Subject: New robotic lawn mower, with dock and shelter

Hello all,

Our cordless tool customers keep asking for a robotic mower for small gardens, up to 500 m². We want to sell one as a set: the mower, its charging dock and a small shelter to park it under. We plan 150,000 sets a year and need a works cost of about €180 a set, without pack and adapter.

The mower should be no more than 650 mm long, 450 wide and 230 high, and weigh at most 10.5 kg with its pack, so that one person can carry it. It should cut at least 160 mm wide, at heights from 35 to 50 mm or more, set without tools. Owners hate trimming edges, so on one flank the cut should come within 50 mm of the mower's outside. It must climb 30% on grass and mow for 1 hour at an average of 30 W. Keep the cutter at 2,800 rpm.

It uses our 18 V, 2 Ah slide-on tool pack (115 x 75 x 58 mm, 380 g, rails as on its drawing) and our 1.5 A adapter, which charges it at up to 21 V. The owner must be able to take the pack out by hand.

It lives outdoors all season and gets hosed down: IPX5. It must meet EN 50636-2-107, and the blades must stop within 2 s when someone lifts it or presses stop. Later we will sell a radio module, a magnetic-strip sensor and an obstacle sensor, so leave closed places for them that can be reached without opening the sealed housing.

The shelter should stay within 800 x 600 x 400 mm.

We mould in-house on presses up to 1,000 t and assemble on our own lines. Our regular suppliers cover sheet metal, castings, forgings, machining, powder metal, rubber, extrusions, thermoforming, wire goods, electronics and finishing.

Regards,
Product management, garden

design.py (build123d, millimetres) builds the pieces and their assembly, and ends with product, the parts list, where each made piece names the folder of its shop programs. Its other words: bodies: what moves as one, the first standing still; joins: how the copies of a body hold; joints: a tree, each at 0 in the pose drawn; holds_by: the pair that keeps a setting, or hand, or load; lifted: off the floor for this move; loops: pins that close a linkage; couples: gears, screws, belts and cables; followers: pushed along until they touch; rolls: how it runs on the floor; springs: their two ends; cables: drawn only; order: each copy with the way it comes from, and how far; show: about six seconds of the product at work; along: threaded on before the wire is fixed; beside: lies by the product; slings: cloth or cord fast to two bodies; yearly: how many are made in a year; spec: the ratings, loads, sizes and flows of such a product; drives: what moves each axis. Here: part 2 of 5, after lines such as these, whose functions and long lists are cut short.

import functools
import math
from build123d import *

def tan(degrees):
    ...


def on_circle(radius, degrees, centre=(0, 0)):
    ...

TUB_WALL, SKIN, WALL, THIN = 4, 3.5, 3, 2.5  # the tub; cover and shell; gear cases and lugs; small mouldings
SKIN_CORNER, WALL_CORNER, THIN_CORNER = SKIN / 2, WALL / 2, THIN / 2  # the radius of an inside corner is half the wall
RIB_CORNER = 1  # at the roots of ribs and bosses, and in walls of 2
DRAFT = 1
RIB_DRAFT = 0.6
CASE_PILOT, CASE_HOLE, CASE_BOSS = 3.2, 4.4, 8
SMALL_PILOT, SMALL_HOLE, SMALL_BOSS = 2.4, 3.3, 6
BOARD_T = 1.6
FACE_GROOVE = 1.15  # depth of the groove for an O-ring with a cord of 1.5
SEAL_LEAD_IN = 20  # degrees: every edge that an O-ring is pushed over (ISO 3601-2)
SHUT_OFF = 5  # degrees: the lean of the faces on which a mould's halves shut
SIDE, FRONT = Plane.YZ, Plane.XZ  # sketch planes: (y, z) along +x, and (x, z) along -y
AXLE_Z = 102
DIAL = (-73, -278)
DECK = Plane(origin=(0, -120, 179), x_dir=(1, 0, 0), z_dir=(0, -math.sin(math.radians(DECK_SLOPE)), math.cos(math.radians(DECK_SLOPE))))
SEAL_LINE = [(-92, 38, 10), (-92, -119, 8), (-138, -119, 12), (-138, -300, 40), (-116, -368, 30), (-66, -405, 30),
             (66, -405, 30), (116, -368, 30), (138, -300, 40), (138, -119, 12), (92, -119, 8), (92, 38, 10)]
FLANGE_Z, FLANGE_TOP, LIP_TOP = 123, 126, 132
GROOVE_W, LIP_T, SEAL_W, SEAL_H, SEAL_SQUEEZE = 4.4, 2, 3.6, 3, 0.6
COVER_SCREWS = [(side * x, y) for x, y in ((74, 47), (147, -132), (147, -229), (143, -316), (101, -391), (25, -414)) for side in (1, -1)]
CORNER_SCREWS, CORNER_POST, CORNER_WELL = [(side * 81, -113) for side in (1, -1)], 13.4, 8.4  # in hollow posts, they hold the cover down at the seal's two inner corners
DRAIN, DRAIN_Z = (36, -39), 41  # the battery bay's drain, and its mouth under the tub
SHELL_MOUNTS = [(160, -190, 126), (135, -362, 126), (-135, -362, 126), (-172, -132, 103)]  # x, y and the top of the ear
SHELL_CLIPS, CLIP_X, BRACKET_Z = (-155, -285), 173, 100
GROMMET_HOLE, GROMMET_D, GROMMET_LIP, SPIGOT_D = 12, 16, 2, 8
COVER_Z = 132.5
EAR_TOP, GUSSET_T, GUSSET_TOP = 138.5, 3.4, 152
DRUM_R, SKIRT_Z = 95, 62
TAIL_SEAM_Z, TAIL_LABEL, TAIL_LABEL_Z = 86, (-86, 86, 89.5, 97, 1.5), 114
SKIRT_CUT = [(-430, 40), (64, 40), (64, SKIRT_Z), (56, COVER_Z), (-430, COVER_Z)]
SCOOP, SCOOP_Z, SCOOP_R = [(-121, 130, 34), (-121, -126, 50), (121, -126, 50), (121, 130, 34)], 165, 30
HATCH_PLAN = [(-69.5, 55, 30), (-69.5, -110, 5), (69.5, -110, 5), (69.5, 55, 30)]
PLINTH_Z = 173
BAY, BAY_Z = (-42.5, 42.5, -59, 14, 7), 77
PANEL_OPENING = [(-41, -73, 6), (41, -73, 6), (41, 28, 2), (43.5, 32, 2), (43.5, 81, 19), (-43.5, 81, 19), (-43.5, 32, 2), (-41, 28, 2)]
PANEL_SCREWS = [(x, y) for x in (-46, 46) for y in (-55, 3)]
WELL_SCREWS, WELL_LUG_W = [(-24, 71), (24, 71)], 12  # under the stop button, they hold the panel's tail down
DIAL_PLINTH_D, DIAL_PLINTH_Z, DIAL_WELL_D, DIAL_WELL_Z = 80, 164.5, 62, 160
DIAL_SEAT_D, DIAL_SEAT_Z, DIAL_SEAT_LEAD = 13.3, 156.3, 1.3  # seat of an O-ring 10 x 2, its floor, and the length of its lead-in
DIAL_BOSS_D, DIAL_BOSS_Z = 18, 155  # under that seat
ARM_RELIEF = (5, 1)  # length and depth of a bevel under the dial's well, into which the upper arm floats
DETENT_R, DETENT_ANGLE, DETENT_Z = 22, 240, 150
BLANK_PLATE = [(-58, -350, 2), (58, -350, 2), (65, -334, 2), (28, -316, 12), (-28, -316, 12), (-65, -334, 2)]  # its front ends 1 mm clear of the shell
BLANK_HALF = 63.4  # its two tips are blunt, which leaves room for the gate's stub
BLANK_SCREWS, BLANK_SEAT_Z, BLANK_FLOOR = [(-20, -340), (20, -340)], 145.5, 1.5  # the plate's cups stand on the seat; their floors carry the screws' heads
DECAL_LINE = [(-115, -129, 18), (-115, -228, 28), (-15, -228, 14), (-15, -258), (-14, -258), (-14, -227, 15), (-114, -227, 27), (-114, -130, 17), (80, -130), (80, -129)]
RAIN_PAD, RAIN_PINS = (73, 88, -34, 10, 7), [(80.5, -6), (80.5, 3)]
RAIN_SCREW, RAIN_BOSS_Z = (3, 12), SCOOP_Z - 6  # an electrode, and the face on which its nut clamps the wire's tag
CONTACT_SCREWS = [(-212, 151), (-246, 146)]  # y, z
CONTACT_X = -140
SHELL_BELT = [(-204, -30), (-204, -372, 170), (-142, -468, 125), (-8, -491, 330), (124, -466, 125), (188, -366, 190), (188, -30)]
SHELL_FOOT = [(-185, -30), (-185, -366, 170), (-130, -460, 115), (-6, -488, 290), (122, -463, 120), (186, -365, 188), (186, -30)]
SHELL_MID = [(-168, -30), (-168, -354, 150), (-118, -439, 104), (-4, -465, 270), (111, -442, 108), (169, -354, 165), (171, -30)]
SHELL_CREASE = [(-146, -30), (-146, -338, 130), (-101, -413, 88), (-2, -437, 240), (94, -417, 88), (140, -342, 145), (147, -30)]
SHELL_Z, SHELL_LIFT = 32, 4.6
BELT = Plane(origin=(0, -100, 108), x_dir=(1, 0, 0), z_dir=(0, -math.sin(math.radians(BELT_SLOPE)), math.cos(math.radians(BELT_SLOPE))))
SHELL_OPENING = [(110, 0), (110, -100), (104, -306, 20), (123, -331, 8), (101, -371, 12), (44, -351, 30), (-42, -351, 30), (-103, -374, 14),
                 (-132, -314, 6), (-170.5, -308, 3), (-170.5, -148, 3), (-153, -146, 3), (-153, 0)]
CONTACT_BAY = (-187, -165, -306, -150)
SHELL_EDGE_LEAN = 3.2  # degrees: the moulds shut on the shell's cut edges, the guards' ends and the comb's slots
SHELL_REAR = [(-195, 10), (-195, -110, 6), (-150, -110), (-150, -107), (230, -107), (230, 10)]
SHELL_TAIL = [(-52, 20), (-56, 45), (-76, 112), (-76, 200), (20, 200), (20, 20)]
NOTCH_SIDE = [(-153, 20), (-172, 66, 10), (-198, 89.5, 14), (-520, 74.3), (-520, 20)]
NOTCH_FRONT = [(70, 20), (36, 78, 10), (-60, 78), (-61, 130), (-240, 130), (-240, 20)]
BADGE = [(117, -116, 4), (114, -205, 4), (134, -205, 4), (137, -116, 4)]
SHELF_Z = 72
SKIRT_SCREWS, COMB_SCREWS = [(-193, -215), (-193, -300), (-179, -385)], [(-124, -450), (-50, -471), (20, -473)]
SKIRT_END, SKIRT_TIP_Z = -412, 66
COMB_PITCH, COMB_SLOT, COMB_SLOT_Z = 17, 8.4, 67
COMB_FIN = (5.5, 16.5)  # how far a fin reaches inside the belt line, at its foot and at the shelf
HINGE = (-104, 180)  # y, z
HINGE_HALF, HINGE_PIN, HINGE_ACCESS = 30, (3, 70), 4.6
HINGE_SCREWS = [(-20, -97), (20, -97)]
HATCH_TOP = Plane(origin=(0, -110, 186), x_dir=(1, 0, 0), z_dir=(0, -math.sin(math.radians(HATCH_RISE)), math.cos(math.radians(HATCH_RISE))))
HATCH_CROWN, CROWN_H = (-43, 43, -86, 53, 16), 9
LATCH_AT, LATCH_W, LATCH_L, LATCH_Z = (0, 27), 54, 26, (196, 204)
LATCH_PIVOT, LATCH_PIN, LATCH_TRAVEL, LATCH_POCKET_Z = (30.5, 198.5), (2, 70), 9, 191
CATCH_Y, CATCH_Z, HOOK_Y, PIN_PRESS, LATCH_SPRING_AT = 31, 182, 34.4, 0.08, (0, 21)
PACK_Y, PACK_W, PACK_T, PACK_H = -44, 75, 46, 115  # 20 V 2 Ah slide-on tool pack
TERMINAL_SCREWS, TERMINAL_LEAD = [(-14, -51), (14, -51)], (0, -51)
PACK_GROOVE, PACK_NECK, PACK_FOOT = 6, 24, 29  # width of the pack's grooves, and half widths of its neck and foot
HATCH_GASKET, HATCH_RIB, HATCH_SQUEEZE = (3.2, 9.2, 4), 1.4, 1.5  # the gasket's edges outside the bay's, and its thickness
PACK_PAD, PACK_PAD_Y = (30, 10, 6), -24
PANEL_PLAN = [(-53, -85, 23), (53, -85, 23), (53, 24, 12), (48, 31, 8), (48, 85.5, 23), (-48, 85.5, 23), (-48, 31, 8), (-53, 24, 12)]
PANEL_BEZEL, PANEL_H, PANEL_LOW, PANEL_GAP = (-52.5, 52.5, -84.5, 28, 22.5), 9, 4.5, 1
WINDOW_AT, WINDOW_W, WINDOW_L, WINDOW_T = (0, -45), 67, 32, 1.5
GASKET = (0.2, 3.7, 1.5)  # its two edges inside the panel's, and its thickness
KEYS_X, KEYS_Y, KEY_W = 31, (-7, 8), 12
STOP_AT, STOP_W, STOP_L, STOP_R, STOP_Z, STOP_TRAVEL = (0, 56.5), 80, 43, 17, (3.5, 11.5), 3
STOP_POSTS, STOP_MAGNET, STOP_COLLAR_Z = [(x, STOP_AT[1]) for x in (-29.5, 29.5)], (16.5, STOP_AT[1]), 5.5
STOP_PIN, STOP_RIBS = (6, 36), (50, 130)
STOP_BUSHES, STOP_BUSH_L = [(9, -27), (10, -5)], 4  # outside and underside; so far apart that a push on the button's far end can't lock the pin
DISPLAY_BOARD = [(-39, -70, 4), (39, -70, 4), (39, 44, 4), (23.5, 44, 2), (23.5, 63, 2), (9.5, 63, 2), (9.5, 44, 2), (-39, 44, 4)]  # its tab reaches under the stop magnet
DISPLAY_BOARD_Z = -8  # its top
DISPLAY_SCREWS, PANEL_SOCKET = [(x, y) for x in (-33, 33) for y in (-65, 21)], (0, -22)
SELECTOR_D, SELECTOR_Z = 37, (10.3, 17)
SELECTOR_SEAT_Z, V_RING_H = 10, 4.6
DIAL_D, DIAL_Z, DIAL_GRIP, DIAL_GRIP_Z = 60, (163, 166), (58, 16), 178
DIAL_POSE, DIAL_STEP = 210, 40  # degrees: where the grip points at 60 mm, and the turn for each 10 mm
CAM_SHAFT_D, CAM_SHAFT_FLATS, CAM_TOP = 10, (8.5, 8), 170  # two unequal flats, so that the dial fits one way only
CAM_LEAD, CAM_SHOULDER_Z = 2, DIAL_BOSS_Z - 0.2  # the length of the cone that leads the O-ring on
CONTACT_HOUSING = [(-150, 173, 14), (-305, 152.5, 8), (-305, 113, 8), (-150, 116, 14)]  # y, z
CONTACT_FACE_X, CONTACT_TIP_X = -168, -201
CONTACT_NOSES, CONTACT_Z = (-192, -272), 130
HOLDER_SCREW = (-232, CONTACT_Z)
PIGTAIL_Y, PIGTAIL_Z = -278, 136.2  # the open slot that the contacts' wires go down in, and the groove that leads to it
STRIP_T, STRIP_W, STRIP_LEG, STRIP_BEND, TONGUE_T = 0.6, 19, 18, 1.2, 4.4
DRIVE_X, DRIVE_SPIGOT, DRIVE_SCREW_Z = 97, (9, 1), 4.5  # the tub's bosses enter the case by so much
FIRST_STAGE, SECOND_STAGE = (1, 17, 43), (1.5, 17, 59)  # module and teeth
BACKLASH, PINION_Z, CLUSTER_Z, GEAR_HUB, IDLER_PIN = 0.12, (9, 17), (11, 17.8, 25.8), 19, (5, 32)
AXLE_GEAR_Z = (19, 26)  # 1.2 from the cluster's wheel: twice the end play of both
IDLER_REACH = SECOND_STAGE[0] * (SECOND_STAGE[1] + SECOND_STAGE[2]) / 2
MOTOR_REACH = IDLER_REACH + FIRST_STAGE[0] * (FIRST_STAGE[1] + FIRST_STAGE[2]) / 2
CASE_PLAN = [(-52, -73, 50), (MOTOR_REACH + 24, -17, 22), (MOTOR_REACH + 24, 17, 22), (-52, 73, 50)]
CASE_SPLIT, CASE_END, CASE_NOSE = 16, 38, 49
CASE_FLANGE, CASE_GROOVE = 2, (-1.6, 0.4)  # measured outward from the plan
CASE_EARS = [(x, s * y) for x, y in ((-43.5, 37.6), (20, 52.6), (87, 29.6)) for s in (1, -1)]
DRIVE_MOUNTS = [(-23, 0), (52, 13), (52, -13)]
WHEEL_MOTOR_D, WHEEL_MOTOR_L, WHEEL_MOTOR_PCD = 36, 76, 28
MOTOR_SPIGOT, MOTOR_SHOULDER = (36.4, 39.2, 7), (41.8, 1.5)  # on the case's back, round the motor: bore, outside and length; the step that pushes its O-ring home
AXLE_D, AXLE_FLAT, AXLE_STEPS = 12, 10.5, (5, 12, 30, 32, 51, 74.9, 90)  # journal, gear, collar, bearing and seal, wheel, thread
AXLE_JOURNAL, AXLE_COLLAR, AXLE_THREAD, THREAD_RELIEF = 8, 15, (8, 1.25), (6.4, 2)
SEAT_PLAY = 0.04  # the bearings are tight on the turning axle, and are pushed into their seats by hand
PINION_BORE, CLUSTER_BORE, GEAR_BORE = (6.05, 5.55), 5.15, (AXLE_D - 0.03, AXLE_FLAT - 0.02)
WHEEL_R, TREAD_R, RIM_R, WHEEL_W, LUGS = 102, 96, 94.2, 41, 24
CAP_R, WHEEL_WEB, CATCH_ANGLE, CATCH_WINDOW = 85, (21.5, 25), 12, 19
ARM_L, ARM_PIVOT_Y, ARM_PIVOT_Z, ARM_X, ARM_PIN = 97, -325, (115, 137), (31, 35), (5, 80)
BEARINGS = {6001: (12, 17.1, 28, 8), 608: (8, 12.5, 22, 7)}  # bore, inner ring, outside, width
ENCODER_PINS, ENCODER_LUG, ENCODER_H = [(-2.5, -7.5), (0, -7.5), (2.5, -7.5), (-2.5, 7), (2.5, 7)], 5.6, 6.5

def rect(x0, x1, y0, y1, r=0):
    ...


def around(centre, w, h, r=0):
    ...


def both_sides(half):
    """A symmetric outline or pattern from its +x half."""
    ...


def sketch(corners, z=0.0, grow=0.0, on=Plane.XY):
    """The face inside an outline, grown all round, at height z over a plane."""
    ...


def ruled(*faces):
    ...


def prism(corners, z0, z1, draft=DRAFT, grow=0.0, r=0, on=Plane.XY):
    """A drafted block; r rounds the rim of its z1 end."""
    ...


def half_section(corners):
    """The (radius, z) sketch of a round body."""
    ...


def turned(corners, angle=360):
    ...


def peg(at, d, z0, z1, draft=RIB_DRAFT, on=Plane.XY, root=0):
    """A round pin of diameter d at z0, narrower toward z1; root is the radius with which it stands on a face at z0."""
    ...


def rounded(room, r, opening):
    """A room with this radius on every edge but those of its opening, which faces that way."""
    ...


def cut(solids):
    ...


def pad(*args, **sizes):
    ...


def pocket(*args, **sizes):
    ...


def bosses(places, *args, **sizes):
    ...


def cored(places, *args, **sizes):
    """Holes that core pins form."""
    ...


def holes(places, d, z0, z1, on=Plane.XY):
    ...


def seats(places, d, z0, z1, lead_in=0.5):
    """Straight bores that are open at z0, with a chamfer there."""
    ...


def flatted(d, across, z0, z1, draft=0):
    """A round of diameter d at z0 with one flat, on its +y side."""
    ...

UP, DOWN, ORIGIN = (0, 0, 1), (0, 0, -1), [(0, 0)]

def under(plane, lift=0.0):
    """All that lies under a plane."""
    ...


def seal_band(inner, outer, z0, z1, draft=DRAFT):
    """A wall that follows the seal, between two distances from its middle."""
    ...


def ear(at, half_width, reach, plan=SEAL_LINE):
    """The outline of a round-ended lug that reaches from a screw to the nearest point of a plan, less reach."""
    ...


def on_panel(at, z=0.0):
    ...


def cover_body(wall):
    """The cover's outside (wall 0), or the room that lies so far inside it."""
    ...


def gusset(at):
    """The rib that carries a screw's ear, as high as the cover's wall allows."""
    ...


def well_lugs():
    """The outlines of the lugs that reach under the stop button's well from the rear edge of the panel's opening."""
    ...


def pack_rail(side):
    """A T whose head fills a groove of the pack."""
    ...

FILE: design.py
def make_top_cover():
    detent = on_circle(DETENT_R, DETENT_ANGLE, DIAL)
    panel_screws = [on_panel(at, -SKIN / 2)[:2] for at in PANEL_SCREWS] + [on_panel(at, -1.5 * SKIN)[:2] for at in WELL_SCREWS]
    opening = [(*on_panel(p, -SKIN / 2)[:2], p[2]) for p in PANEL_OPENING]
    across = both_sides([SEAL_LINE[-1], SEAL_LINE[-2], (150, SEAL_LINE[-2][1]), (150, -130)])
    partition = (prism(across, COVER_Z, 200, -RIB_DRAFT, 1.3) - prism(SEAL_LINE, COVER_Z - 1, 201, RIB_DRAFT, -1.3)) & cover_body(SKIN / 2)
    with BuildPart() as cover:
        add(cover_body(0) - cover_body(SKIN))
        bay = prism(rect(-60, 60, -70, 30), 30, COVER_Z + 1, 0)
        cut(prism(SKIRT_CUT, -150, 150, 0, on=SIDE) - bay)
        add(partition)
        fillet([e for e in cover.edges(Select.NEW) if e.center().Y < SEAL_LINE[0][1] or e.center().Z < SCOOP_Z - SKIN + 1], RIB_CORNER)
        roof = PLINTH_Z - SKIN
        back = lambda z, r=0: (SEAL_LINE[0][1] + 1.3 + (z - COVER_Z) * tan(RIB_DRAFT), z, r)
        y = back(roof)[0]
        cove = [(y - 1, roof + 1), (y + 2, roof + 1), (y + 2, roof), back(roof, WALL_CORNER), back(roof - 2), (y - 1, roof - 2)]  # behind the partition, under the plinth
        add(prism(cove, -70, 70, 0, on=SIDE) & cover_body(SKIN / 2))
        add(seal_band(-1.3, 1.3, COVER_Z, FLANGE_TOP + SEAL_H - SEAL_SQUEEZE, 2))  # the tongue that presses the seal
        tail_screws, rim_screws = COVER_SCREWS[:2], COVER_SCREWS[2:]
        add([prism(ear(at, 5, 0), COVER_Z, COVER_Z + THIN, 0) for at in rim_screws])
        add([gusset(at) for at in rim_screws])
        bosses(rim_screws, CASE_BOSS, COVER_Z, FLANGE_TOP)
        bosses(rim_screws, CASE_BOSS, COVER_Z, EAR_TOP + 0.5)
        bosses(tail_screws, CASE_BOSS + 0.7, SCOOP_Z - SKIN, FLANGE_TOP, root=THIN_CORNER)
        add([peg(at, CASE_BOSS, LIP_TOP, 200, -RIB_DRAFT) & cover_body(SKIN / 2) for at in CORNER_SCREWS])
        fillet(cover.edges(Select.NEW), RIB_CORNER)
        cored(CORNER_SCREWS, CASE_PILOT, LIP_TOP, SCOOP_Z)
        cored(rim_screws, CASE_PILOT, FLANGE_TOP, 137)
        cored(tail_screws, CASE_PILOT, FLANGE_TOP, SCOOP_Z - 5.5)
        # the tail: a recess for its label, a seam, and ribs at its foot
        cut(prism(rect(*TAIL_LABEL), TAIL_LABEL_Z, 140, 0) - Pos(Z=-1.6) * cover_body(0))
        pad([(DRUM_R - 1, TAIL_SEAM_Z), (DRUM_R + 0.8, TAIL_SEAM_Z), (DRUM_R + 1.2, SKIRT_Z), (DRUM_R - 1, SKIRT_Z)], -136, 136, 0, on=SIDE)
        add([prism([(DRUM_R - 1, 84), (DRUM_R + 1.2, 84), (DRUM_R + 4, SKIRT_Z), (DRUM_R - 1, SKIRT_Z)], x - 1.2, x + 1.2, 0, on=SIDE) for x in range(-70, 71, 35)])
        # battery bay: rain lip, a sunk floor with its drain, the pack's rails, the catch of the hatch
        add(prism(rect(*BAY), PLINTH_Z, PLINTH_Z + 4, grow=3) - prism(rect(*BAY), PLINTH_Z + 5, PLINTH_Z - 1, RIB_DRAFT, 0.64))
        lands = [rect(-22, 22, BAY[2] - 1, PACK_Y), *[rect(x - 2, x + 2, PACK_Y - 1, PACK_Y + PACK_T) for x in (-18, 18)]]
        rails = pack_rail(1) + pack_rail(-1)
        sump = prism(rect(*BAY), BAY_Z + 1, BAY_Z - 0.8, 0, -2.2) - [*rails, *[prism(land, BAY_Z + 2, BAY_Z - 2, 0) for land in lands]]
        cut([room.fillet(0.7, room.edges().group_by(Axis.Z)[0]) for room in sump.solids()])
        add(Pos(*DRAIN) * turned([(0, BAY_Z - 2), (5.7, BAY_Z - 2), (5.7, BAY_Z - SKIN), (4.55, BAY_Z - SKIN, RIB_CORNER), (4.25, DRAIN_Z + 2), (3.6, DRAIN_Z), (0, DRAIN_Z)]))
        cored([DRAIN], 5.2, BAY_Z, DRAIN_Z - 1)
        add(rails)
        fillet([e for e in cover.edges(Select.NEW) if e.length > 50 and abs(e.center().X) > BAY[1] - 1], THIN_CORNER)
        pad(rect(-14, 14, CATCH_Y, CATCH_Y + 3), PLINTH_Z, CATCH_Z + 4)
        fillet(cover.edges(Select.LAST).group_by(Axis.Z)[0], WALL_CORNER)
        pocket(rect(-9, 9, CATCH_Z - 6, CATCH_Z), -CATCH_Y + 1, -CATCH_Y - 4, 0, on=FRONT)
        holes(TERMINAL_SCREWS, SMALL_HOLE, BAY_Z - 4, BAY_Z + 1)
        holes([TERMINAL_LEAD], 6.4, BAY_Z - 4, BAY_Z + 1)
        holes([TERMINAL_LEAD], 10.4, BAY_Z - FACE_GROOVE, BAY_Z + 1)  # seat of an O-ring 7 x 1.5
        holes(HINGE_SCREWS, SMALL_HOLE, PLINTH_Z - 4, PLINTH_Z + 1)
        # rain sensor
        add(prism(rect(*RAIN_PAD), SCOOP_Z, SCOOP_Z + 1.2, 5) - prism(rect(*RAIN_PAD), SCOOP_Z + 2, SCOOP_Z, 5, -1.4))
        bosses(RAIN_PINS, SMALL_BOSS, SCOOP_Z - SKIN, RAIN_BOSS_Z)
        holes(RAIN_PINS, SMALL_HOLE, SCOOP_Z + 1, RAIN_BOSS_Z - 1)
        # deck: opening for the panel, decal line, recess of the blanking plate
        pocket(opening, 140, 185, 0)
        add([(prism(lug, 140, 185, 0) & under(DECK, -SKIN)) - under(DECK, -2 * SKIN) for lug in well_lugs()])
        holes(panel_screws, SMALL_HOLE + 0.5, 140, 185)
        cut(prism(DECAL_LINE, 140, 190, 0) - under(DECK, -0.4))
        bosses(BLANK_SCREWS, 14, BLANK_SEAT_Z + 3, BLANK_SEAT_Z - THIN)
        bosses(BLANK_SCREWS, SMALL_BOSS, BLANK_SEAT_Z - THIN, BLANK_SEAT_Z - 10.5, root=RIB_CORNER)  # closed below, so that the housing stays sealed
        cut(prism(BLANK_PLATE, 140, 190, 0, 0.3) - under(DECK, -1.4))
        cored(BLANK_SCREWS, 10, BLANK_SEAT_Z + 7, BLANK_SEAT_Z)
        cored(BLANK_SCREWS, SMALL_PILOT, BLANK_SEAT_Z, BLANK_SEAT_Z - 8.7)
        # dial: room for the upper arm, bearing hole and the pocket of its detent
        rear, floor, (length, depth) = DIAL[1] + DIAL_WELL_D / 2 + SKIN, DIAL_WELL_Z - SKIN, ARM_RELIEF
        pocket([(rear - 2 * length, floor - depth), (rear, floor - depth), (rear, floor + depth)], DIAL[0] - ARM_X[0], DIAL[0] + ARM_X[0], 0, on=SIDE)
        bosses([detent], 8.6, DIAL_WELL_Z - 1, DETENT_Z - 2)
        bosses([detent], 8.6, DIAL_WELL_Z - 1, DIAL_WELL_Z + 2.4)
        cored([detent], 5.4, DIAL_WELL_Z + 3, DETENT_Z)
        bosses([DIAL], DIAL_BOSS_D, DIAL_WELL_Z - 1, DIAL_BOSS_Z)
        holes([DIAL], CAM_SHAFT_D + 0.3, 150, 170)
        holes([DIAL], DIAL_SEAT_D, DIAL_SEAT_Z, 170)
        cored([DIAL], DIAL_SEAT_D, DIAL_WELL_Z - DIAL_SEAT_LEAD, DIAL_WELL_Z, -SEAL_LEAD_IN)
        # seats of the contact housing
        bosses(CONTACT_SCREWS, 10, CONTACT_X, CONTACT_X + 2, 0, on=SIDE)
        holes(CONTACT_SCREWS, CASE_HOLE, CONTACT_X - 1, CONTACT_X + 6, SIDE)
    return cover.part


def make_blanking_plate():
    """Covers the seat of the optional obstacle sensor, flush with the deck."""
    with BuildPart() as plate:
        extrude(sketch(BLANK_PLATE, 140), 30)
        add(under(DECK, 0.2) & prism(rect(-BLANK_HALF, BLANK_HALF, -400, -300), 130, 180, 0), mode=Mode.INTERSECT)
        cut(under(DECK, -1.3))
        bosses(BLANK_SCREWS, 9.4, BLANK_SEAT_Z + 4, BLANK_SEAT_Z)
        cored(BLANK_SCREWS, 6.4, BLANK_SEAT_Z + 6, BLANK_SEAT_Z + BLANK_FLOOR)  # the screws' heads are sunk
        holes(BLANK_SCREWS, SMALL_HOLE, BLANK_SEAT_Z - 1, BLANK_SEAT_Z + 2)
    return plate.part


def on_slope(corners, plane, lift=0.0, grow=0.0):
    """The sketch on a sloping plane that has this outline seen from above."""
    stretch = 1 / plane.z_dir.Z
    return sketch([(p[0], (p[1] - plane.origin.Y) * stretch + lift * plane.y_dir.Z * stretch, *p[2:]) for p in corners], lift, grow, plane)


def shell_band(grow, z0=SHELL_Z, z1=120, draft=DRAFT):
    """A block in the plan of the shell's skirt."""
    return prism(SHELL_BELT, z0, z1, draft, grow + (100 - z0) * tan(DRAFT))


@functools.cache
def shell_body(wall):
    """The shell's outside (wall 0), or the room that lies so far inside it."""
    mid = Plane(origin=(0, -110, 147.5), x_dir=(1, 0, 0), z_dir=BELT.z_dir + DECK.z_dir)
    with BuildPart() as body:
        loft([on_slope(SHELL_FOOT, BELT, -wall, -0.8 * wall - 0.5 * bool(wall) * wall / SKIN), on_slope(SHELL_MID, mid, -0.6 * wall, -0.8 * wall), on_slope(SHELL_CREASE, DECK, SHELL_LIFT - wall, -0.45 * wall)])
        skirt = shell_band(-wall, SHELL_Z - bool(wall)) & under(BELT, -wall)
        if wall == SKIN:
            fillet([e for e in body.faces().sort_by(Axis.Z)[-1].edges() if e.center().Y < SHELL_CREASE[0][1] - 1], SKIN)
            skirt = skirt.fillet(THIN_CORNER, skirt.faces().sort_by(Axis.Z)[-1].edges())
        add(skirt)
    return body.part


@functools.cache
def shell_notch(gap=0.0):
    """The cut-out of the shell's lower edge that the side skirt and the comb fill."""
    return prism(NOTCH_SIDE, -240, 100, 0, -gap, on=SIDE) & prism(NOTCH_FRONT, 100, 540, 0, -gap, on=FRONT)


def shell_cut(outline, foot):
    """A block that is true to an outline at the belt, and widens upward from its foot."""
    return prism(outline, foot, 200, -SHELL_EDGE_LEAN, (foot - BELT.origin.Z) * tan(SHELL_EDGE_LEAN))


def contact_bay():
    """The slope gives way to a flat ledge under the charging contacts."""
    return shell_cut(rect(*CONTACT_BAY), 90)


def shell_tail():
    """What is cut away at the shell's rear, round the wheels."""
    return [shell_cut(SHELL_REAR, 20), prism(SHELL_TAIL, -240, -190, 0, on=SIDE)]


def make_orange_shell():
    screws = SKIRT_SCREWS + COMB_SCREWS
    with BuildPart() as fittings:
        bosses(screws, CASE_BOSS, SHELF_Z + WALL, 130, -RIB_DRAFT)
        add([peg(at, 10, at[2] + GROMMET_LIP, 190, -RIB_DRAFT) for at in SHELL_MOUNTS])
        add([peg(at, SPIGOT_D, at[2] + GROMMET_LIP, at[2] - WALL - GROMMET_LIP, 0) for at in SHELL_MOUNTS])
        add([prism(around((CLIP_X, y), 2, 13), BRACKET_Z - 6, 170, -RIB_DRAFT) for y in SHELL_CLIPS])  # tongues without barbs
        add(shell_body(SKIN / 2), mode=Mode.INTERSECT)
        mouths = [(x, y, SHELF_Z + WALL) for x, y in screws] + [(x, y, z - WALL - GROMMET_LIP) for x, y, z in SHELL_MOUNTS]
        cut([peg(at, CASE_PILOT, at[2], at[2] + 34) & shell_body(SKIN) for at in mouths])
    with BuildPart() as shell:
        add(shell_body(0) - shell_body(SKIN))
        cut(shell_notch())
        add(fittings.part)
        posts = [Vector(at[0], at[1]) for at in screws + SHELL_MOUNTS]
        fillet([e for e in shell.edges(Select.NEW) if any((Vector(e.center().X, e.center().Y) - at).length < 7 for at in posts)], RIB_CORNER)
        pocket(SHELL_OPENING, 90, 200, -RIB_DRAFT, -0.6)
        cut(contact_bay() - under(BELT))
        add((contact_bay() & under(BELT)) - [under(BELT, -SKIN), prism(SHELL_OPENING, 70, 200, 0, -0.8)])
        cut(shell_tail())
        cut(prism(BADGE, 160, 200, 0) - under(DECK, SHELL_LIFT - 0.7))
    return shell.part


def guard_wall(keep):
    """The wall and the shelf that side skirt and comb share, inside the block keep."""
    (x, y), foot, shelf, head = SHELL_BELT[0], SHELL_Z + 2, SHELF_Z + WALL, 120
    at = lambda depth, z, r=0: (x + depth - (100 - z) * tan(DRAFT), z, r)  # so deep inside the shell's skin
    section = [at(0.6, foot), at(0.6 + THIN, foot), at(0.6 + THIN, SHELF_Z, THIN_CORNER), (x + 18.5, SHELF_Z), (x + 18.5, shelf),
               at(0.9 + THIN, shelf, THIN_CORNER), at(0.9 + THIN - 2 * (head - shelf) * tan(DRAFT), head), at(0.6, head)]
    path = Wire(sketch(SHELL_BELT).edges().sort_by(Axis.Y)[:-1])
    with BuildPart() as wall:
        add(Solid.sweep(sketch(section, on=FRONT.offset(-y)), path))
        add(shell_notch(0.3), mode=Mode.INTERSECT)
        add(keep, mode=Mode.INTERSECT)
    return wall.part


def guard_end(z, lean):
    """(y, z) on the end of the skirt (lean 1) or the comb (lean -1); the two come nearest at the skirt's tip."""
    return SKIRT_END + lean * (z - SKIRT_TIP_Z) * tan(SHELL_EDGE_LEAN) - 0.5 * (lean < 0), z


def skirt_zone():
    return prism([(-100, 20), (SKIRT_END + 24, 20), guard_end(SKIRT_TIP_Z, 1), guard_end(130, 1), (-100, 130)], -240, -100, 0, on=SIDE)


def comb_zone():
    return prism([(-540, 20), guard_end(20, -1), guard_end(130, -1), (-540, 130)], -240, 100, 0, on=SIDE)


def comb_teeth():
    return [19 - COMB_PITCH * k for k in range(11)]


def comb_slots():
    head, foot = COMB_SLOT / 2, COMB_SLOT / 2 + (COMB_SLOT_Z - 20) * tan(SHELL_EDGE_LEAN)
    arch = lambda x: [(x - foot, 20), (x + foot, 20), (x + head, COMB_SLOT_Z, 3), (x - head, COMB_SLOT_Z, 3)]
    return [prism(arch(x + COMB_PITCH / 2), 415, 520, 0, on=FRONT) for x in comb_teeth()]


def make_side_skirt():
    with BuildPart() as skirt:
        add(guard_wall(skirt_zone()))
        holes(SKIRT_SCREWS, CASE_HOLE, SHELF_Z - 1, SHELF_Z + 4)
    return skirt.part


def comb_fin(x):
    """The rib behind a tooth: its back edge slopes, and stops short of a screw's head."""
    low, high = SHELL_Z + 2, SHELF_Z + 1
    foot, head = ((sketch(SHELL_BELT, grow=-depth) & Edge.make_line((x, 0), (x, -600))).bounding_box().min.Y for depth in COMB_FIN)
    head = min([head, *[y - 4.5 for beside, y in COMB_SCREWS if abs(beside - x) < 5]])
    return prism(rect(x - 1.4, x + 1.4, -500, SKIRT_END - 4), high, low, RIB_DRAFT) & prism([(-500, low), (foot, low), (head, high), (-500, high)], x - 2, x + 2, 0, on=SIDE)


def make_front_comb():
    with BuildPart() as fins:
        add([comb_fin(x) for x in comb_teeth()])
        add(shell_band(-2, SHELL_Z), mode=Mode.INTERSECT)
    with BuildPart() as comb:
        add(guard_wall(comb_zone()))
        cut(comb_slots())
        add(fins.part)
        holes(COMB_SCREWS, CASE_HOLE, SHELF_Z - 1, SHELF_Z + 4)
    return comb.part


def hatch_body(wall):
    """The hatch's outside (wall 0), or the room that lies so far inside it."""
    bevel = [(-69.5, 55, 30), (-69.5, -125, 5), (69.5, -125, 5), (69.5, 55, 30)]
    with BuildPart() as body:
        pad(HATCH_PLAN, PLINTH_Z - bool(wall), 200, 2, -wall)
        add(ruled(on_slope(bevel, HATCH_TOP, -30, 30), on_slope(bevel, HATCH_TOP, -9.5 - wall, 5), on_slope(bevel, HATCH_TOP, -wall, -14)), mode=Mode.INTERSECT)
        if wall == THIN:
            fillet(body.edges(Select.NEW), THIN_CORNER)
        crown = ruled(on_slope(rect(*HATCH_CROWN), HATCH_TOP, -9 - wall, 1 - wall), on_slope(rect(*HATCH_CROWN), HATCH_TOP, CROWN_H - wall, -4 - wall))
        add(crown.fillet(max(3 - wall, THIN_CORNER), crown.faces().sort_by(Axis.Z)[-1].edges()))
        fillet([e for e in body.edges(Select.NEW) if e.center().Y < LATCH_AT[1] + LATCH_L / 2], THIN_CORNER)
        pocket(around(LATCH_AT, LATCH_W + 1.6, LATCH_L + 1.6, 9), 210, LATCH_POCKET_Z - wall, grow=wall + 0.3, r=THIN_CORNER + wall)
        if wall == THIN:
            fillet(body.edges(Select.NEW), THIN_CORNER)
    return body.part


def hatch_heel():
    """What the hatch's front gives up: room to swing, and the notch for the hinge block."""
    y, z = HINGE
    return [prism([(y - 8, z - 1), (y - 3, z - 5.5), (y + 8, PLINTH_Z - 0.1), (y + 8, 160), (y - 8, 160)], -80, 80, 0, on=SIDE),
            prism(rect(-HINGE_HALF - 0.4, HINGE_HALF + 0.4, -120, y + 12), 160, 200, 0)]


def make_battery_hatch():
    y, z = HINGE
    with BuildPart() as hatch:
        add(hatch_body(0) - hatch_body(THIN))
        add([prism(rect(a, a + 3.6, y - 5, y + 12), z + 4.5, z - 5, RIB_DRAFT) for a in (HINGE_HALF + 0.3, -HINGE_HALF - 3.9)])
        cut(hatch_heel())
        middle, tip = sum(HATCH_GASKET[:2]) / 2, PLINTH_Z + HATCH_GASKET[2] - HATCH_SQUEEZE
        rib = prism(rect(*BAY), tip, 205, -RIB_DRAFT, middle + HATCH_RIB / 2) - prism(rect(*BAY), tip - 1, 206, RIB_DRAFT, middle - HATCH_RIB / 2)
        add(rib & hatch_body(THIN / 2))  # it presses the gasket
        fillet(hatch.edges(Select.NEW), 0.8)
        cut([prism([(s * 72, -82), (s * 72, 16), (s * 61, 6), (s * 61, -72)], 205, 182, 0) - Pos(0, 0, -0.8) * hatch_body(0) for s in (1, -1)])  # finger scallops
        pocket(rect(-10, 10, HOOK_Y - 0.8, HOOK_Y + 5.6), LATCH_POCKET_Z + 1, LATCH_POCKET_Z - 4, 0)
        bosses([LATCH_SPRING_AT], 3, LATCH_POCKET_Z, LATCH_POCKET_Z + 2.5)
        front, back = (LATCH_AT[1] + s * LATCH_L / 2 for s in (-1, 1))
        pressed = LATCH_Z[0] - (LATCH_PIVOT[0] - front) * tan(LATCH_TRAVEL + 0.1)
        add([prism(around((x, at), 2, 3), LATCH_POCKET_Z, top, 0) for x in (-14, 14) for at, top in ((back - 0.2, LATCH_Z[0]), (front + 0.2, pressed))])  # the latch's stops
        holes([HINGE], HINGE_PIN[0] + 0.2, -80, 80, SIDE)
        cut([peg(HINGE, HINGE_ACCESS, s * (HINGE_HALF + 4.5), s * 80, 0, SIDE) for s in (1, -1)])
        holes([LATCH_PIVOT], LATCH_PIN[0] - PIN_PRESS, -80, 80, SIDE)
    return hatch.part


def make_hatch_gasket():
    """Stuck round the bay's lip; the hinge's notch and the latch's slot drain outside it."""
    inner, outer, thickness = HATCH_GASKET
    with BuildPart() as gasket:
        extrude(sketch(rect(*BAY), grow=outer), thickness)
        extrude(sketch(rect(*BAY), grow=inner), thickness, mode=Mode.SUBTRACT)
    return gasket.part


def make_pack_pad():
    """Stuck under the hatch, it holds the pack down on its terminals."""
    with BuildPart() as block:
        extrude(sketch(around((0, 0), *PACK_PAD[:2], 1)), PACK_PAD[2])
    return block.part


def make_hinge_block():
    y, z = HINGE
    with BuildPart() as block:
        pad(rect(-HINGE_HALF, HINGE_HALF, y - 5, y + 11, 1.5), PLINTH_Z, z + 4.5, r=1)
        pocket(rect(-26, 26, y - 3, y + 8.8, 1.3), PLINTH_Z, z + 2.5, r=RIB_CORNER)
        bosses(HINGE_SCREWS, SMALL_BOSS + 0.2, z + 3, PLINTH_Z)
        holes([HINGE], HINGE_PIN[0] - PIN_PRESS, -40, 40, SIDE)
        cored(HINGE_SCREWS, SMALL_PILOT, PLINTH_Z, z + 2)
    return block.part


def make_hatch_latch():
    """A rocker: pressing its front swings its hook back, out of the catch; a pull on the hatch draws the hook in."""
    low, high = LATCH_Z
    barb, tip = CATCH_Z - 0.5, HOOK_Y - 2.2
    hook = [(tip - 1.5, high - 1.5), (HOOK_Y + 2.3, high - 1.5), (HOOK_Y + 2, barb - 4.5), (HOOK_Y + 0.6, barb - 4.5), (tip, barb - 0.8), (tip, barb), (HOOK_Y, barb, 0.5),
            (HOOK_Y, low, RIB_CORNER), (tip - 0.1, low), (tip - 0.2, high - 2, RIB_CORNER), (tip - 1.5, high - 2)]
    with BuildPart() as latch:
        pad(around(LATCH_AT, LATCH_W, LATCH_L, 8.5), low, high, 2, r=2)
        pocket(around(LATCH_AT, LATCH_W, LATCH_L, 8.5), low, high - 2, 2, -2.2, RIB_CORNER)
        add(prism(hook, -9, 9, 0, on=SIDE) & prism(rect(-8, 8, 30, 50), high, CATCH_Z - 6, RIB_DRAFT))
        bosses([LATCH_SPRING_AT], 3, high - 2, high - 4.5)
        holes([LATCH_PIVOT], LATCH_PIN[0] + 0.2, -40, 40, SIDE)
    return latch.part


def make_battery_pack():
    """Upright as it sits in the bay; its foot, with the rail grooves and the terminal slots, lies toward -y."""
    with BuildPart() as pack:
        extrude(sketch(rect(-PACK_W / 2, PACK_W / 2, 0, PACK_T, 9)), PACK_H)
        fillet(pack.faces().filter_by(Axis.Z).edges(), 4)
        extrude(sketch(both_sides([(PACK_NECK, 2), (PACK_NECK, -PACK_GROOVE), (PACK_FOOT, -PACK_GROOVE), (PACK_FOOT, -12)]), 26), PACK_H - 32, dir=UP)
        cut([prism(around((x, -7), 1.2, 7.4), 25, 42, 0) for x in (-15, -5, 5, 15)])
        pad(rect(-12, 12, -13, -4, 2), PACK_H - 6, PACK_H - 1, 0)
    return pack.part


def make_battery_terminal():
    with BuildPart() as block:
        extrude(sketch(rect(-21, 21, -12.5, -1, 1.5)), 25)
        add([prism(around((x, -7), 1.2, 7), 25, 39, 0) for x in (-15, -5, 5, 15)])
        holes([(x, y - PACK_Y) for x, y in TERMINAL_SCREWS], SMALL_PILOT, 0, 9)
    return block.part


def key_places():
    return [(x, y) for x in (-KEYS_X, KEYS_X) for y in KEYS_Y]


def panel_body(wall):
    """The panel's outside (wall 0), or the room that lies so far inside it."""
    with BuildPart() as body:
        pad(PANEL_PLAN, PANEL_GAP - bool(wall), PANEL_LOW - 0.8 * wall, 3, -wall, r=RIB_CORNER if wall else 1.2)
        pad(rect(*PANEL_BEZEL), PANEL_GAP + 0.5, PANEL_H - wall, 4, -wall - 0.2, r=THIN_CORNER if wall else 1.5)
    return body.part


def stop_ribs(z0, z1, thickness, within):
    """Two ribs that cross at the stop button's pin."""
    return [Pos(*STOP_AT) * Rot(Z=a) * prism(around((0, 0), STOP_W, thickness), z0, z1) & within for a in STOP_RIBS]


def make_control_panel():
    stop = around(STOP_AT, STOP_W, STOP_L, STOP_R)
    floor = STOP_Z[0] - STOP_TRAVEL
    with BuildPart() as panel:
        add(panel_body(0) - panel_body(THIN))
        pad(stop, PANEL_LOW - 1, floor - 2, 2, 2.6)
        pocket(stop, PANEL_LOW + 1, floor, 2, 0.7, 0.5)
        bosses(PANEL_SCREWS, SMALL_BOSS, PANEL_H - THIN, 0, root=RIB_CORNER)
        bosses(DISPLAY_SCREWS[::2], SMALL_BOSS + 0.4, PANEL_H - THIN, DISPLAY_BOARD_Z, root=RIB_CORNER)
        bosses(DISPLAY_SCREWS[1::2], SMALL_BOSS + 0.4, PANEL_H - THIN, DISPLAY_BOARD_Z)  # the keys' web lies close to these
        cored(PANEL_SCREWS, SMALL_PILOT, 0, PANEL_H - 1.8)
        cored(DISPLAY_SCREWS, SMALL_PILOT, DISPLAY_BOARD_Z, PANEL_H - 3)
        pocket(around(WINDOW_AT, WINDOW_W + 0.4, WINDOW_L + 0.4, 3.2), PANEL_H + 1, PANEL_H - 1.3, 0)
        pocket(around(WINDOW_AT, WINDOW_W - 7, WINDOW_L - 7, 1), PANEL_H, PANEL_H - 4, 0)
        cut([prism(around(at, KEY_W, KEY_W, 2.5), PANEL_H + 1, PANEL_H - 4, 0) for at in key_places()])
        bosses(ORIGIN, 18, PANEL_H, SELECTOR_SEAT_Z)  # the V-ring runs on this collar
        holes(ORIGIN, 10.6, 0, PANEL_H + 3)
        bosses(STOP_POSTS, 8.8, floor, STOP_COLLAR_Z)  # the collars stand above any water in the well
        cored(STOP_POSTS, 6.7, STOP_COLLAR_Z + 1, floor - 3)
        bosses([STOP_MAGNET], 12.8, floor - 2, floor - 6.8, root=RIB_CORNER)
        bosses([STOP_MAGNET], 12.8, floor, STOP_COLLAR_Z)
        bosses(WELL_SCREWS, SMALL_BOSS + 0.2, floor, STOP_COLLAR_Z)
        bosses(WELL_SCREWS, SMALL_BOSS + 0.2, floor - 1, -SKIN)
        cored(WELL_SCREWS, SMALL_PILOT, -SKIN, STOP_COLLAR_Z - 1.8)
        # the blind cup of the button's pin, with a straight seat for each bush
        (small, foot), (large, head) = [((d - PIN_PRESS) / 2, z) for d, z in STOP_BUSHES]
        bosses([STOP_AT], 15, floor - 2, foot - 5.4, root=RIB_CORNER)
        bosses([STOP_AT], 15.8, floor, floor + 2.5)
        add(stop_ribs(floor - 2, floor - 5.5, 1.8, prism(stop, floor, floor - 6, grow=-6)))
        cut(Pos(*STOP_AT) * turned([(0, floor + 3), (6, floor + 3), (5.9, head + 3.8), (large + 0.3, head + 3.8), (large, head + 3), (large, head), (small + 0.3, head),
                                    (small + 0.1, foot + 3.5), (small, foot + 3), (small, foot), (3.6, foot), (3.5, foot - 3.4), (0, foot - 3.4)]))
        cored([STOP_MAGNET], 9.7, STOP_COLLAR_Z + 1, floor - 5.3)  # the magnet works through this cup's floor
    return panel.part


def make_panel_gasket():
    with BuildPart() as gasket:
        extrude(sketch(PANEL_PLAN, grow=-GASKET[0]), GASKET[2])
        extrude(sketch(PANEL_PLAN, grow=-GASKET[1]), GASKET[2], mode=Mode.SUBTRACT)
    return gasket.part


def make_display_window():
    with BuildPart() as window:
        extrude(sketch(around((0, 0), WINDOW_W, WINDOW_L, 3)), WINDOW_T)
    return window.part


def make_key_pair():
    """Two keys on a thin web, whose rim is glued under the panel; z = 0 is the web's top."""
    places = [(0, y) for y in KEYS_Y]
    with BuildPart() as keys:
        extrude(sketch(rect(-9.5, 9.5, KEYS_Y[0] - 9.5, KEYS_Y[1] + 9.5, 3)), -0.8)
        add([prism(around(at, KEY_W - 0.6, KEY_W - 0.6, 2.2), 0, THIN + 0.8, r=0.6) for at in places])
        bosses(places, 5, -0.8, -1.3, 5)  # they press the switches
    return keys.part


def make_selector_knob():
    low, high = SELECTOR_Z
    r = SELECTOR_D / 2
    with BuildPart() as knob:
        revolve(half_section([(0, high - 0.4), (11.5, high - 0.4), (12, high), (r - 2.5, high), (r - 0.1, high - 2, 0.8), (r, low), (r - 2, low), (r - 2.2, high - 3.2), (r - 3.2, high - 2.4), (4.8, high - 2.4), (4.7, 6.6), (0, 6.6)]), Axis.Z)
        cut([peg(on_circle(r + 0.25, a), 1.4, low, high, -RIB_DRAFT) for a in range(0, 360, 10)])
        cut(flatted(5.92, 4.43, 6, 13.5))  # grips a 6 mm encoder shaft with its flat
    return knob.part


def make_stop_button():
    """Its pin guides it; the two loose posts only carry the springs, and keep it from turning and from coming out."""
    low, high = STOP_Z
    stop = around(STOP_AT, STOP_W, STOP_L, STOP_R)
    ceiling, foot, pin = high - 2.2, low - STOP_TRAVEL - 2, (STOP_PIN[0] - PIN_PRESS) / 2
    with BuildPart() as button:
        pad(stop, low, high, 3, r=3)
        pocket(stop, low, ceiling, 3, -2, r=1)
        add(stop_ribs(ceiling, ceiling - 3, 1.4, prism(stop, low, high, 3, -1)))
        bosses(STOP_POSTS, 6, ceiling, foot)
        bosses([STOP_MAGNET], 9, ceiling, foot)
        bosses([STOP_AT], 11, ceiling, ceiling - 7)
        cored(STOP_POSTS, SMALL_PILOT, foot, ceiling - 0.2)
        cored([STOP_MAGNET], 6.1, foot, foot + 3, 0)
        cored([STOP_MAGNET], 4.6, foot, ceiling - 0.2)
        cut(Pos(*STOP_AT) * turned([(0, ceiling - 7), (pin + 0.45, ceiling - 7), (pin + 0.04, ceiling - 6.6), (pin, ceiling - 3), (pin, ceiling), (0, ceiling)]))
    return button.part


def make_display_board():
    with BuildPart() as board:
        extrude(sketch(DISPLAY_BOARD), BOARD_T)
        holes(DISPLAY_SCREWS, 3.2, 0, BOARD_T)
        holes(ENCODER_PINS, 1, 0, BOARD_T)
        cut([prism(around((s * ENCODER_LUG, 0), 1.6, 2.8, 0.79), 0, BOARD_T, 0) for s in (1, -1)])
    return board.part

def make_scale_ring():
    """A tick for each 10 mm of cutting height."""
    with BuildPart() as ring:
        revolve(half_section([(30.6, 0), (39.4, 0), (39, 1.6), (30.8, 1.6)]), Axis.Z)
        cut([Rot(Z=DIAL_POSE - DIAL_STEP * k) * prism(rect(32, 38, -0.6, 0.6), 2, 1.2, 0) for k in range(4)])
    return ring.part


def cam_shaft_end(play):
    """The O-ring passes over it: a cone leads the ring on, and each flat runs out in a ramp."""
    r = (CAM_SHAFT_D + play) / 2
    neck = r - (CAM_TOP - CAM_LEAD - DIAL_WELL_Z) * tan(RIB_DRAFT)
    with BuildPart() as end:
        revolve(half_section([(0, DIAL_WELL_Z), (r, DIAL_WELL_Z), (neck, CAM_TOP - CAM_LEAD, 1), (neck - CAM_LEAD * tan(SEAL_LEAD_IN), CAM_TOP), (0, CAM_TOP)]), Axis.Z)
        for side, across in zip((1, -1), CAM_SHAFT_FLATS):
            flat, root = across + play - r, DIAL_WELL_Z + (CAM_SHAFT_D - across) / tan(SEAL_LEAD_IN)
            ramp = [(r + 0.1, DIAL_WELL_Z), (flat, root), (flat - (CAM_TOP - root) * tan(RIB_DRAFT), CAM_TOP), (r + 0.1, CAM_TOP)]
            pocket([(side * y, z) for y, z in ramp], -r, r, 0, on=SIDE)
    return end.part


def make_height_dial():
    """Its grip lies along x and points to +x."""
    low, high = DIAL_Z
    grip = around((0, 0), *DIAL_GRIP, 7.5)
    r = DIAL_D / 2
    with BuildPart() as blend:  # at the grip's foot, as far as the face is flat
        pad(grip, high - 1, high, 0, 2)
        pad(grip, high, high + 2, 5)
        fillet(blend.faces().filter_by(Plane.XY).sort_by(Axis.Z)[1].inner_wires()[0].edges(), THIN_CORNER)
        add(peg((0, 0), DIAL_D - 2.6, high - 1, high + 2), mode=Mode.INTERSECT)
    with BuildPart() as dial:
        revolve(half_section([(0, low), (r - 2.1, low), (r - 2, DIAL_WELL_Z + 0.6), (r, DIAL_WELL_Z + 0.6), (r - 0.2, high, 1), (0, high)]), Axis.Z)
        pad(grip, high, DIAL_GRIP_Z, 5, r=1)
        add(blend.part)
        pocket(grip, low, DIAL_GRIP_Z - 4, 4, -2.4, THIN_CORNER)
        bosses(ORIGIN, 14.2, DIAL_GRIP_Z - 3, DIAL_WELL_Z + 0.1)
        pocket(around((0, 0), 52.2, 10.2, 4.9), DIAL_GRIP_Z + 1, DIAL_GRIP_Z - 1.6, 0)
        cored(ORIGIN, 7, DIAL_GRIP_Z, CAM_TOP + 2.5)
        cut(cam_shaft_end(0.1))
        holes(ORIGIN, SMALL_HOLE, CAM_TOP - 1, CAM_TOP + 4)
        with Locations(*[(*on_circle(DETENT_R, DETENT_ANGLE - DIAL_POSE + DIAL_STEP * k), low + 0.9 - 2.7) for k in range(4)]):
            Sphere(2.7, rotation=(0, 90, 0), mode=Mode.SUBTRACT)
    return dial.part


def make_dial_cap():
    """Stuck on with tape, it hides the dial's screw."""
    with BuildPart() as cap:
        extrude(sketch(around((0, 0), 52, 10, 4.8)), 2.2)
        fillet(cap.edges().group_by(Axis.Z)[-1], 0.5)
    return cap.part


def contact_body(wall):
    """The contact housing's outside (wall 0), or the room that lies so far inside it."""
    face = [(-158, 161, 12), (-303, 146, 7), (-303, 114, 7), (-158, 117, 12)]
    body = ruled(sketch(CONTACT_HOUSING, CONTACT_X + 0.01 * wall, -wall, SIDE), sketch(face, CONTACT_FACE_X + wall, -wall, SIDE))
    return body.fillet(5 - wall, body.faces().sort_by(Axis.X)[0].edges())


def holder_pins():
    return [(y + 9, CONTACT_Z) for y in CONTACT_NOSES]


def contact_reliefs():
    """Room for the tub's lip, and for its ear and the screwdriver."""
    lip = prism([(CONTACT_X + 1, 136), (CONTACT_X - 3.5, 133), (CONTACT_X - 3.5, 100), (CONTACT_X + 1, 100)], 140, 320, 0, on=FRONT)
    return [lip, prism(around((COVER_SCREWS[5][1], 114), 15, 12), CONTACT_X, CONTACT_X - 14.5, SHUT_OFF, 1, on=SIDE)]


def pigtail_ways():
    """A groove and a slot, both open to the outside: the contacts' wires are laid in, not threaded."""
    groove = prism(rect(PIGTAIL_Y, CONTACT_NOSES[0] - 2, PIGTAIL_Z - 1.3, PIGTAIL_Z + 1.3), CONTACT_FACE_X - 1, CONTACT_FACE_X + 2.6, on=SIDE)
    return [groove, prism(rect(PIGTAIL_Y - 3.5, PIGTAIL_Y + 3.5, 108, PIGTAIL_Z + 1.5), CONTACT_FACE_X - 1, CONTACT_FACE_X + 8, SHUT_OFF, 0.3, on=SIDE)]


def make_contact_housing():
    with BuildPart() as housing:
        add(contact_body(0) - contact_body(THIN))
        add([peg(at, CASE_BOSS, CONTACT_X, CONTACT_FACE_X, -RIB_DRAFT, SIDE) & contact_body(1) for at in CONTACT_SCREWS])
        pad(rect(PIGTAIL_Y + 3.6, CONTACT_NOSES[0], PIGTAIL_Z - 3.1, PIGTAIL_Z + 3.1), CONTACT_FACE_X + 1, CONTACT_FACE_X + 4.6, on=SIDE)
        cut(contact_reliefs())
        cored(CONTACT_SCREWS, CASE_PILOT, CONTACT_X, CONTACT_FACE_X + WALL, on=SIDE)
        bosses([HOLDER_SCREW], CASE_BOSS, CONTACT_FACE_X + 1, CONTACT_FACE_X + 12, on=SIDE)
        cored([HOLDER_SCREW], CASE_PILOT + 0.1, CONTACT_FACE_X + 12, CONTACT_FACE_X, on=SIDE)
        holes(holder_pins(), 4.2, CONTACT_FACE_X - 1, CONTACT_FACE_X + 4, SIDE)
        cut(pigtail_ways())
    return housing.part


def holder_body(wall):
    """The two noses' outsides (wall 0), or the rooms that lie so far inside them."""
    steps = ((38, 23, 6, -183), (33, 16, 4.5, -192))
    return [prism(around((y, CONTACT_Z), w, h, r), CONTACT_FACE_X + 0.01 * wall, x + wall, 2, -wall, 0 if wall else 1.5, SIDE) for y in CONTACT_NOSES for w, h, r, x in steps]


def make_contact_holder():
    with BuildPart() as holder:
        pad(rect(*sorted(CONTACT_NOSES), CONTACT_Z - 9, CONTACT_Z + 9), CONTACT_FACE_X, CONTACT_FACE_X - 3, 0, on=SIDE)
        add(holder_body(0))
        cut(holder_body(2.2))
        add([prism(around((y, CONTACT_Z), 29, TONGUE_T), -192, CONTACT_TIP_X + STRIP_T, RIB_DRAFT, r=1.3, on=SIDE) for y in CONTACT_NOSES])
        add([prism(around((y + 11, CONTACT_Z), 4.4, 12, 1.5), -191, CONTACT_TIP_X - 1, 3, r=1, on=SIDE) for y in CONTACT_NOSES])
        bosses(holder_pins(), 4.4, -190.5, CONTACT_FACE_X + THIN, on=SIDE)
        holes([HOLDER_SCREW], CASE_HOLE, CONTACT_FACE_X + 1, CONTACT_FACE_X - 4, SIDE)
        cut([prism(around((y - 4.5, CONTACT_Z + s * (TONGUE_T + STRIP_T + 0.1) / 2), STRIP_W + 0.2, STRIP_T + 0.1), -193, -180, 0, on=SIDE) for y in CONTACT_NOSES for s in (1, -1)])
    return holder.part


def make_contact_strip():
    """A U whose back lies on z = 0 and whose legs point up."""
    half, r = TONGUE_T / 2, STRIP_BEND
    with BuildPart() as strip:
        u = [(half + STRIP_T, STRIP_LEG), (half + STRIP_T, 0, r + STRIP_T), (-half - STRIP_T, 0, r + STRIP_T), (-half - STRIP_T, STRIP_LEG), (-half, STRIP_LEG), (-half, STRIP_T, r), (half, STRIP_T, r), (half, STRIP_LEG)]
        extrude(sketch(u, on=SIDE), STRIP_W / 2, both=True)
    return strip.part


def drive_plane(side):
    """The frame of the left (1) or right (-1) wheel drive."""
    return Plane(origin=(side * DRIVE_X, 0, AXLE_Z), x_dir=(0, -1, 0), z_dir=(side, 0, 0))


def gear(module, teeth, z=0.0):
    """The sketch of an involute spur gear, 20 degrees, with a tooth on +x."""
    pitch = module * teeth / 2
    base, tip, root = pitch * math.cos(math.radians(20)), pitch + module, pitch - 1.25 * module
    involute = lambda r: math.degrees(math.tan(a := math.acos(min(base / r, 1))) - a)
    half = lambda r: math.degrees((math.pi * module / 2 - BACKLASH * module) / 2 / pitch) + involute(pitch) - involute(r)
    start, edges = max(base, root), []
    radii = [start + (tip - start) * f for f in (0, 0.15, 0.4, 0.7, 1)]
    for k in range(teeth):
        mid, following = 360 * k / teeth, 360 * (k + 1) / teeth
        at = lambda r, a: (*on_circle(r, a), z)
        edges += [Edge.make_spline([at(r, mid - half(r)) for r in radii]), Edge.make_line(at(tip, mid - half(tip)), at(tip, mid + half(tip))),
                  Edge.make_spline([at(r, mid + half(r)) for r in reversed(radii)])]
        a, b = mid + half(start), following - half(start)
        if start - root > 0.1:
            edges.append(Edge.make_three_point_arc(at(start, a), at(root, (a + b) / 2), at(start, b)))
        else:
            edges.append(Edge.make_line(at(start, a), at(start, b)))
    return Face(Wire(edges))


def make_motor_pinion():
    low, high = PINION_Z
    with BuildPart() as pinion:
        extrude(gear(*FIRST_STAGE[:2], low), high - low, dir=UP)
        cut(flatted(*PINION_BORE, low, high))
    return pinion.part


def make_cluster_gear():
    low, step, high = CLUSTER_Z
    with BuildPart() as cluster:
        extrude(gear(FIRST_STAGE[0], FIRST_STAGE[2], low), step - low, dir=UP)
        extrude(gear(*SECOND_STAGE[:2], step), high - step, dir=UP)
        cut(turned([(4.9, low), (17.8, low), (17.7, step - 3), (8.5, step - 3), (8.3, high - 2.5), (5.1, high - 2.5)]))
        holes(ORIGIN, CLUSTER_BORE, low, high)
    return cluster.part


def make_axle_gear():
    (low, high), (near, far) = AXLE_STEPS[1:3], AXLE_GEAR_Z
    with BuildPart() as wheel:
        extrude(gear(SECOND_STAGE[0], SECOND_STAGE[2], near), far - near, dir=UP)
        cut([turned([(9, a), (39.6, a), (39.2, b), (9, b)]) for a, b in ((near, near + 1), (far, far - 1))])
        bosses(ORIGIN, GEAR_HUB, low + 1, high, 0)
        cut(flatted(*GEAR_BORE, low, high))
    return wheel.part


def make_axle():
    journal, seat, collar, bearing, wheel, thread, end = AXLE_STEPS
    r, small, big, screw, neck = (d / 2 for d in (AXLE_D, AXLE_JOURNAL, AXLE_COLLAR, AXLE_THREAD[0], THREAD_RELIEF[0]))
    relief = thread + THREAD_RELIEF[1]
    with BuildPart() as axle:
        revolve(half_section([(0, journal), (small - 0.5, journal), (small, journal + 0.5), (small, seat), (r - 0.3, seat), (r, seat + 0.3), (r, collar), (big, collar), (big, bearing), (r, bearing),
                              (r, thread - 0.8), (r - 0.8, thread), (neck, thread), (neck, relief), (screw, relief), (screw, end - 1), (screw - 1, end), (0, end)]), Axis.Z)
        cut([prism(rect(-r, r, AXLE_FLAT - r, r + 1), a, b, 0) for a, b in ((seat, collar), (wheel, thread))])
    return axle.part


def motor_screws():
    return [on_circle(WHEEL_MOTOR_PCD / 2, a, (MOTOR_REACH, 0)) for a in (45, 135, 225, 315)]


def make_gear_case():
    """The inner half: it carries the motor, and is screwed to the tub through its floor before the gears go in."""
    motor, (bore, outside, length) = [(MOTOR_REACH, 0)], MOTOR_SPIGOT
    with BuildPart() as case:
        pad(CASE_PLAN, CASE_SPLIT, 0, r=1.5)
        pad(CASE_PLAN, CASE_SPLIT, CASE_SPLIT - WALL, grow=CASE_FLANGE)
        fillet(case.edges(Select.NEW).group_by(Axis.Z)[0], WALL_CORNER)
        add([prism(ear(at, 4.2, -1.5, CASE_PLAN), CASE_SPLIT, 3) for at in CASE_EARS])
        pocket(CASE_PLAN, CASE_SPLIT, WALL, grow=-WALL, r=WALL_CORNER)
        cut(prism(CASE_PLAN, CASE_SPLIT, CASE_SPLIT - FACE_GROOVE, 2, CASE_GROOVE[1]) - prism(CASE_PLAN, CASE_SPLIT, CASE_SPLIT - 2, -2, CASE_GROOVE[0]))
        add(prism(CASE_PLAN, CASE_SPLIT, CASE_SPLIT + 2, 2, CASE_GROOVE[0]) - prism(CASE_PLAN, CASE_SPLIT, CASE_SPLIT + 3, -2, -WALL))  # register
        fillet(case.edges().filter_by_position(Axis.Z, CASE_SPLIT - FACE_GROOVE - 0.01, CASE_SPLIT - FACE_GROOVE + 0.01), 0.4)
        bosses(ORIGIN, 28, WALL, AXLE_STEPS[1], root=WALL_CORNER)
        bosses([(IDLER_REACH, 0)], 10, WALL, CLUSTER_Z[0] - 0.2, root=WALL_CORNER)
        bosses(DRIVE_MOUNTS, 12, WALL, DRIVE_SCREW_Z)
        seats(ORIGIN, BEARINGS[608][2] + SEAT_PLAY, AXLE_STEPS[1], AXLE_STEPS[0] - 0.3)  # seat of a 608 bearing, with end play
        fillet(case.edges(Select.LAST).group_by(Axis.Z)[0], 0.3)  # the most that the bearing's own corner allows
        cut(rounded(peg((0, 0), 18.6, AXLE_STEPS[0], WALL, 0), WALL_CORNER, UP))
        seats([(IDLER_REACH, 0)], 4.96, CLUSTER_Z[0] - 0.2, 1.5)
        seats(DRIVE_MOUNTS, DRIVE_SPIGOT[0] + 0.5, 0, DRIVE_SPIGOT[1], 0.3)
        holes(DRIVE_MOUNTS, CASE_HOLE, 0, DRIVE_SCREW_Z)
        cored(CASE_EARS, CASE_PILOT, CASE_SPLIT, 5)
        bosses(motor, MOTOR_SHOULDER[0], 0, -MOTOR_SHOULDER[1])
        bosses(motor, outside, 0, 1 - length, 0)  # the O-ring seals round it, in the tub's collar
        bosses(motor, outside, 1 - length, -length, SEAL_LEAD_IN)
        cored(motor, bore, 0, -length, -RIB_DRAFT)
        seats(motor, 22.1, 0, 4)
        holes(motor_screws(), 3.4, -1, 4)
    return case.part


def make_gear_cover():
    """The outer half: it carries the main bearing and the lip seal."""
    bearing = AXLE_STEPS[3]
    with BuildPart() as cover:
        pad(CASE_PLAN, CASE_SPLIT, CASE_END, r=3)
        pad(CASE_PLAN, CASE_SPLIT, CASE_SPLIT + WALL, grow=CASE_FLANGE)
        fillet(cover.edges(Select.NEW).group_by(Axis.Z)[-1], WALL_CORNER)
        add([prism(ear(at, 4.2, -1.5, CASE_PLAN), CASE_SPLIT, CASE_SPLIT + WALL) for at in CASE_EARS])
        cored(CASE_EARS, 7.7, CASE_SPLIT + WALL, CASE_SPLIT + 2 * WALL, -DRAFT)  # flat seats for the screws' heads
        pocket(CASE_PLAN, CASE_SPLIT, CASE_END - WALL, grow=-WALL, r=WALL_CORNER)
        pocket(CASE_PLAN, CASE_SPLIT, CASE_SPLIT + 2.3, 2, -1.5)
        revolve(half_section([(0, bearing - 0.5), (16.8, bearing - 0.5), (16.9, CASE_END - WALL, WALL_CORNER), (19, CASE_END - WALL), (19, CASE_END), (17, CASE_END, WALL_CORNER),
                              (16.8, 42.5), (14.2, 43.5, WALL_CORNER), (14, CASE_NOSE), (0, CASE_NOSE)]), Axis.Z)
        bosses([(IDLER_REACH, 0)], 10, CASE_END - WALL, CLUSTER_Z[2] + 0.3, root=WALL_CORNER)
        seats(ORIGIN, BEARINGS[6001][2] + SEAT_PLAY, bearing - 0.5, bearing + 8)  # seat of a 6001 bearing
        seats(ORIGIN, 21.9, CASE_NOSE, CASE_NOSE - 7)  # seat of a 12 x 22 x 7 lip seal
        holes(ORIGIN, 19, bearing, CASE_NOSE)
        seats([(IDLER_REACH, 0)], 5.02, CLUSTER_Z[2] + 0.3, 35)
        holes(CASE_EARS, CASE_HOLE, CASE_SPLIT - 1, CASE_SPLIT + 4)
    return cover.part


def rim_line():
    """The crowned face of the wheel that the tread is moulded on."""
    return [(RIM_R - 0.4, 0), (RIM_R, WHEEL_W / 2), (RIM_R - 0.4, WHEEL_W)]


def catch_windows():
    """The openings in the web under the cap's catches; they taper, so that the steel in them shuts off on leaning faces."""
    foot, top, inner = WHEEL_W / 2 - 1, 32.5, CAP_R - 1.4
    section = [(inner - (top - foot) * tan(SHUT_OFF), foot), (CAP_R + 0.75, foot), (CAP_R + 0.55, top), (inner, top)]
    window = Rot(Z=-CATCH_ANGLE) * turned(section, 2 * CATCH_ANGLE) & prism(around((CAP_R, 0), 20, CATCH_WINDOW), top, foot, -SHUT_OFF)
    return [Rot(Z=60 * k) * window for k in range(6)]
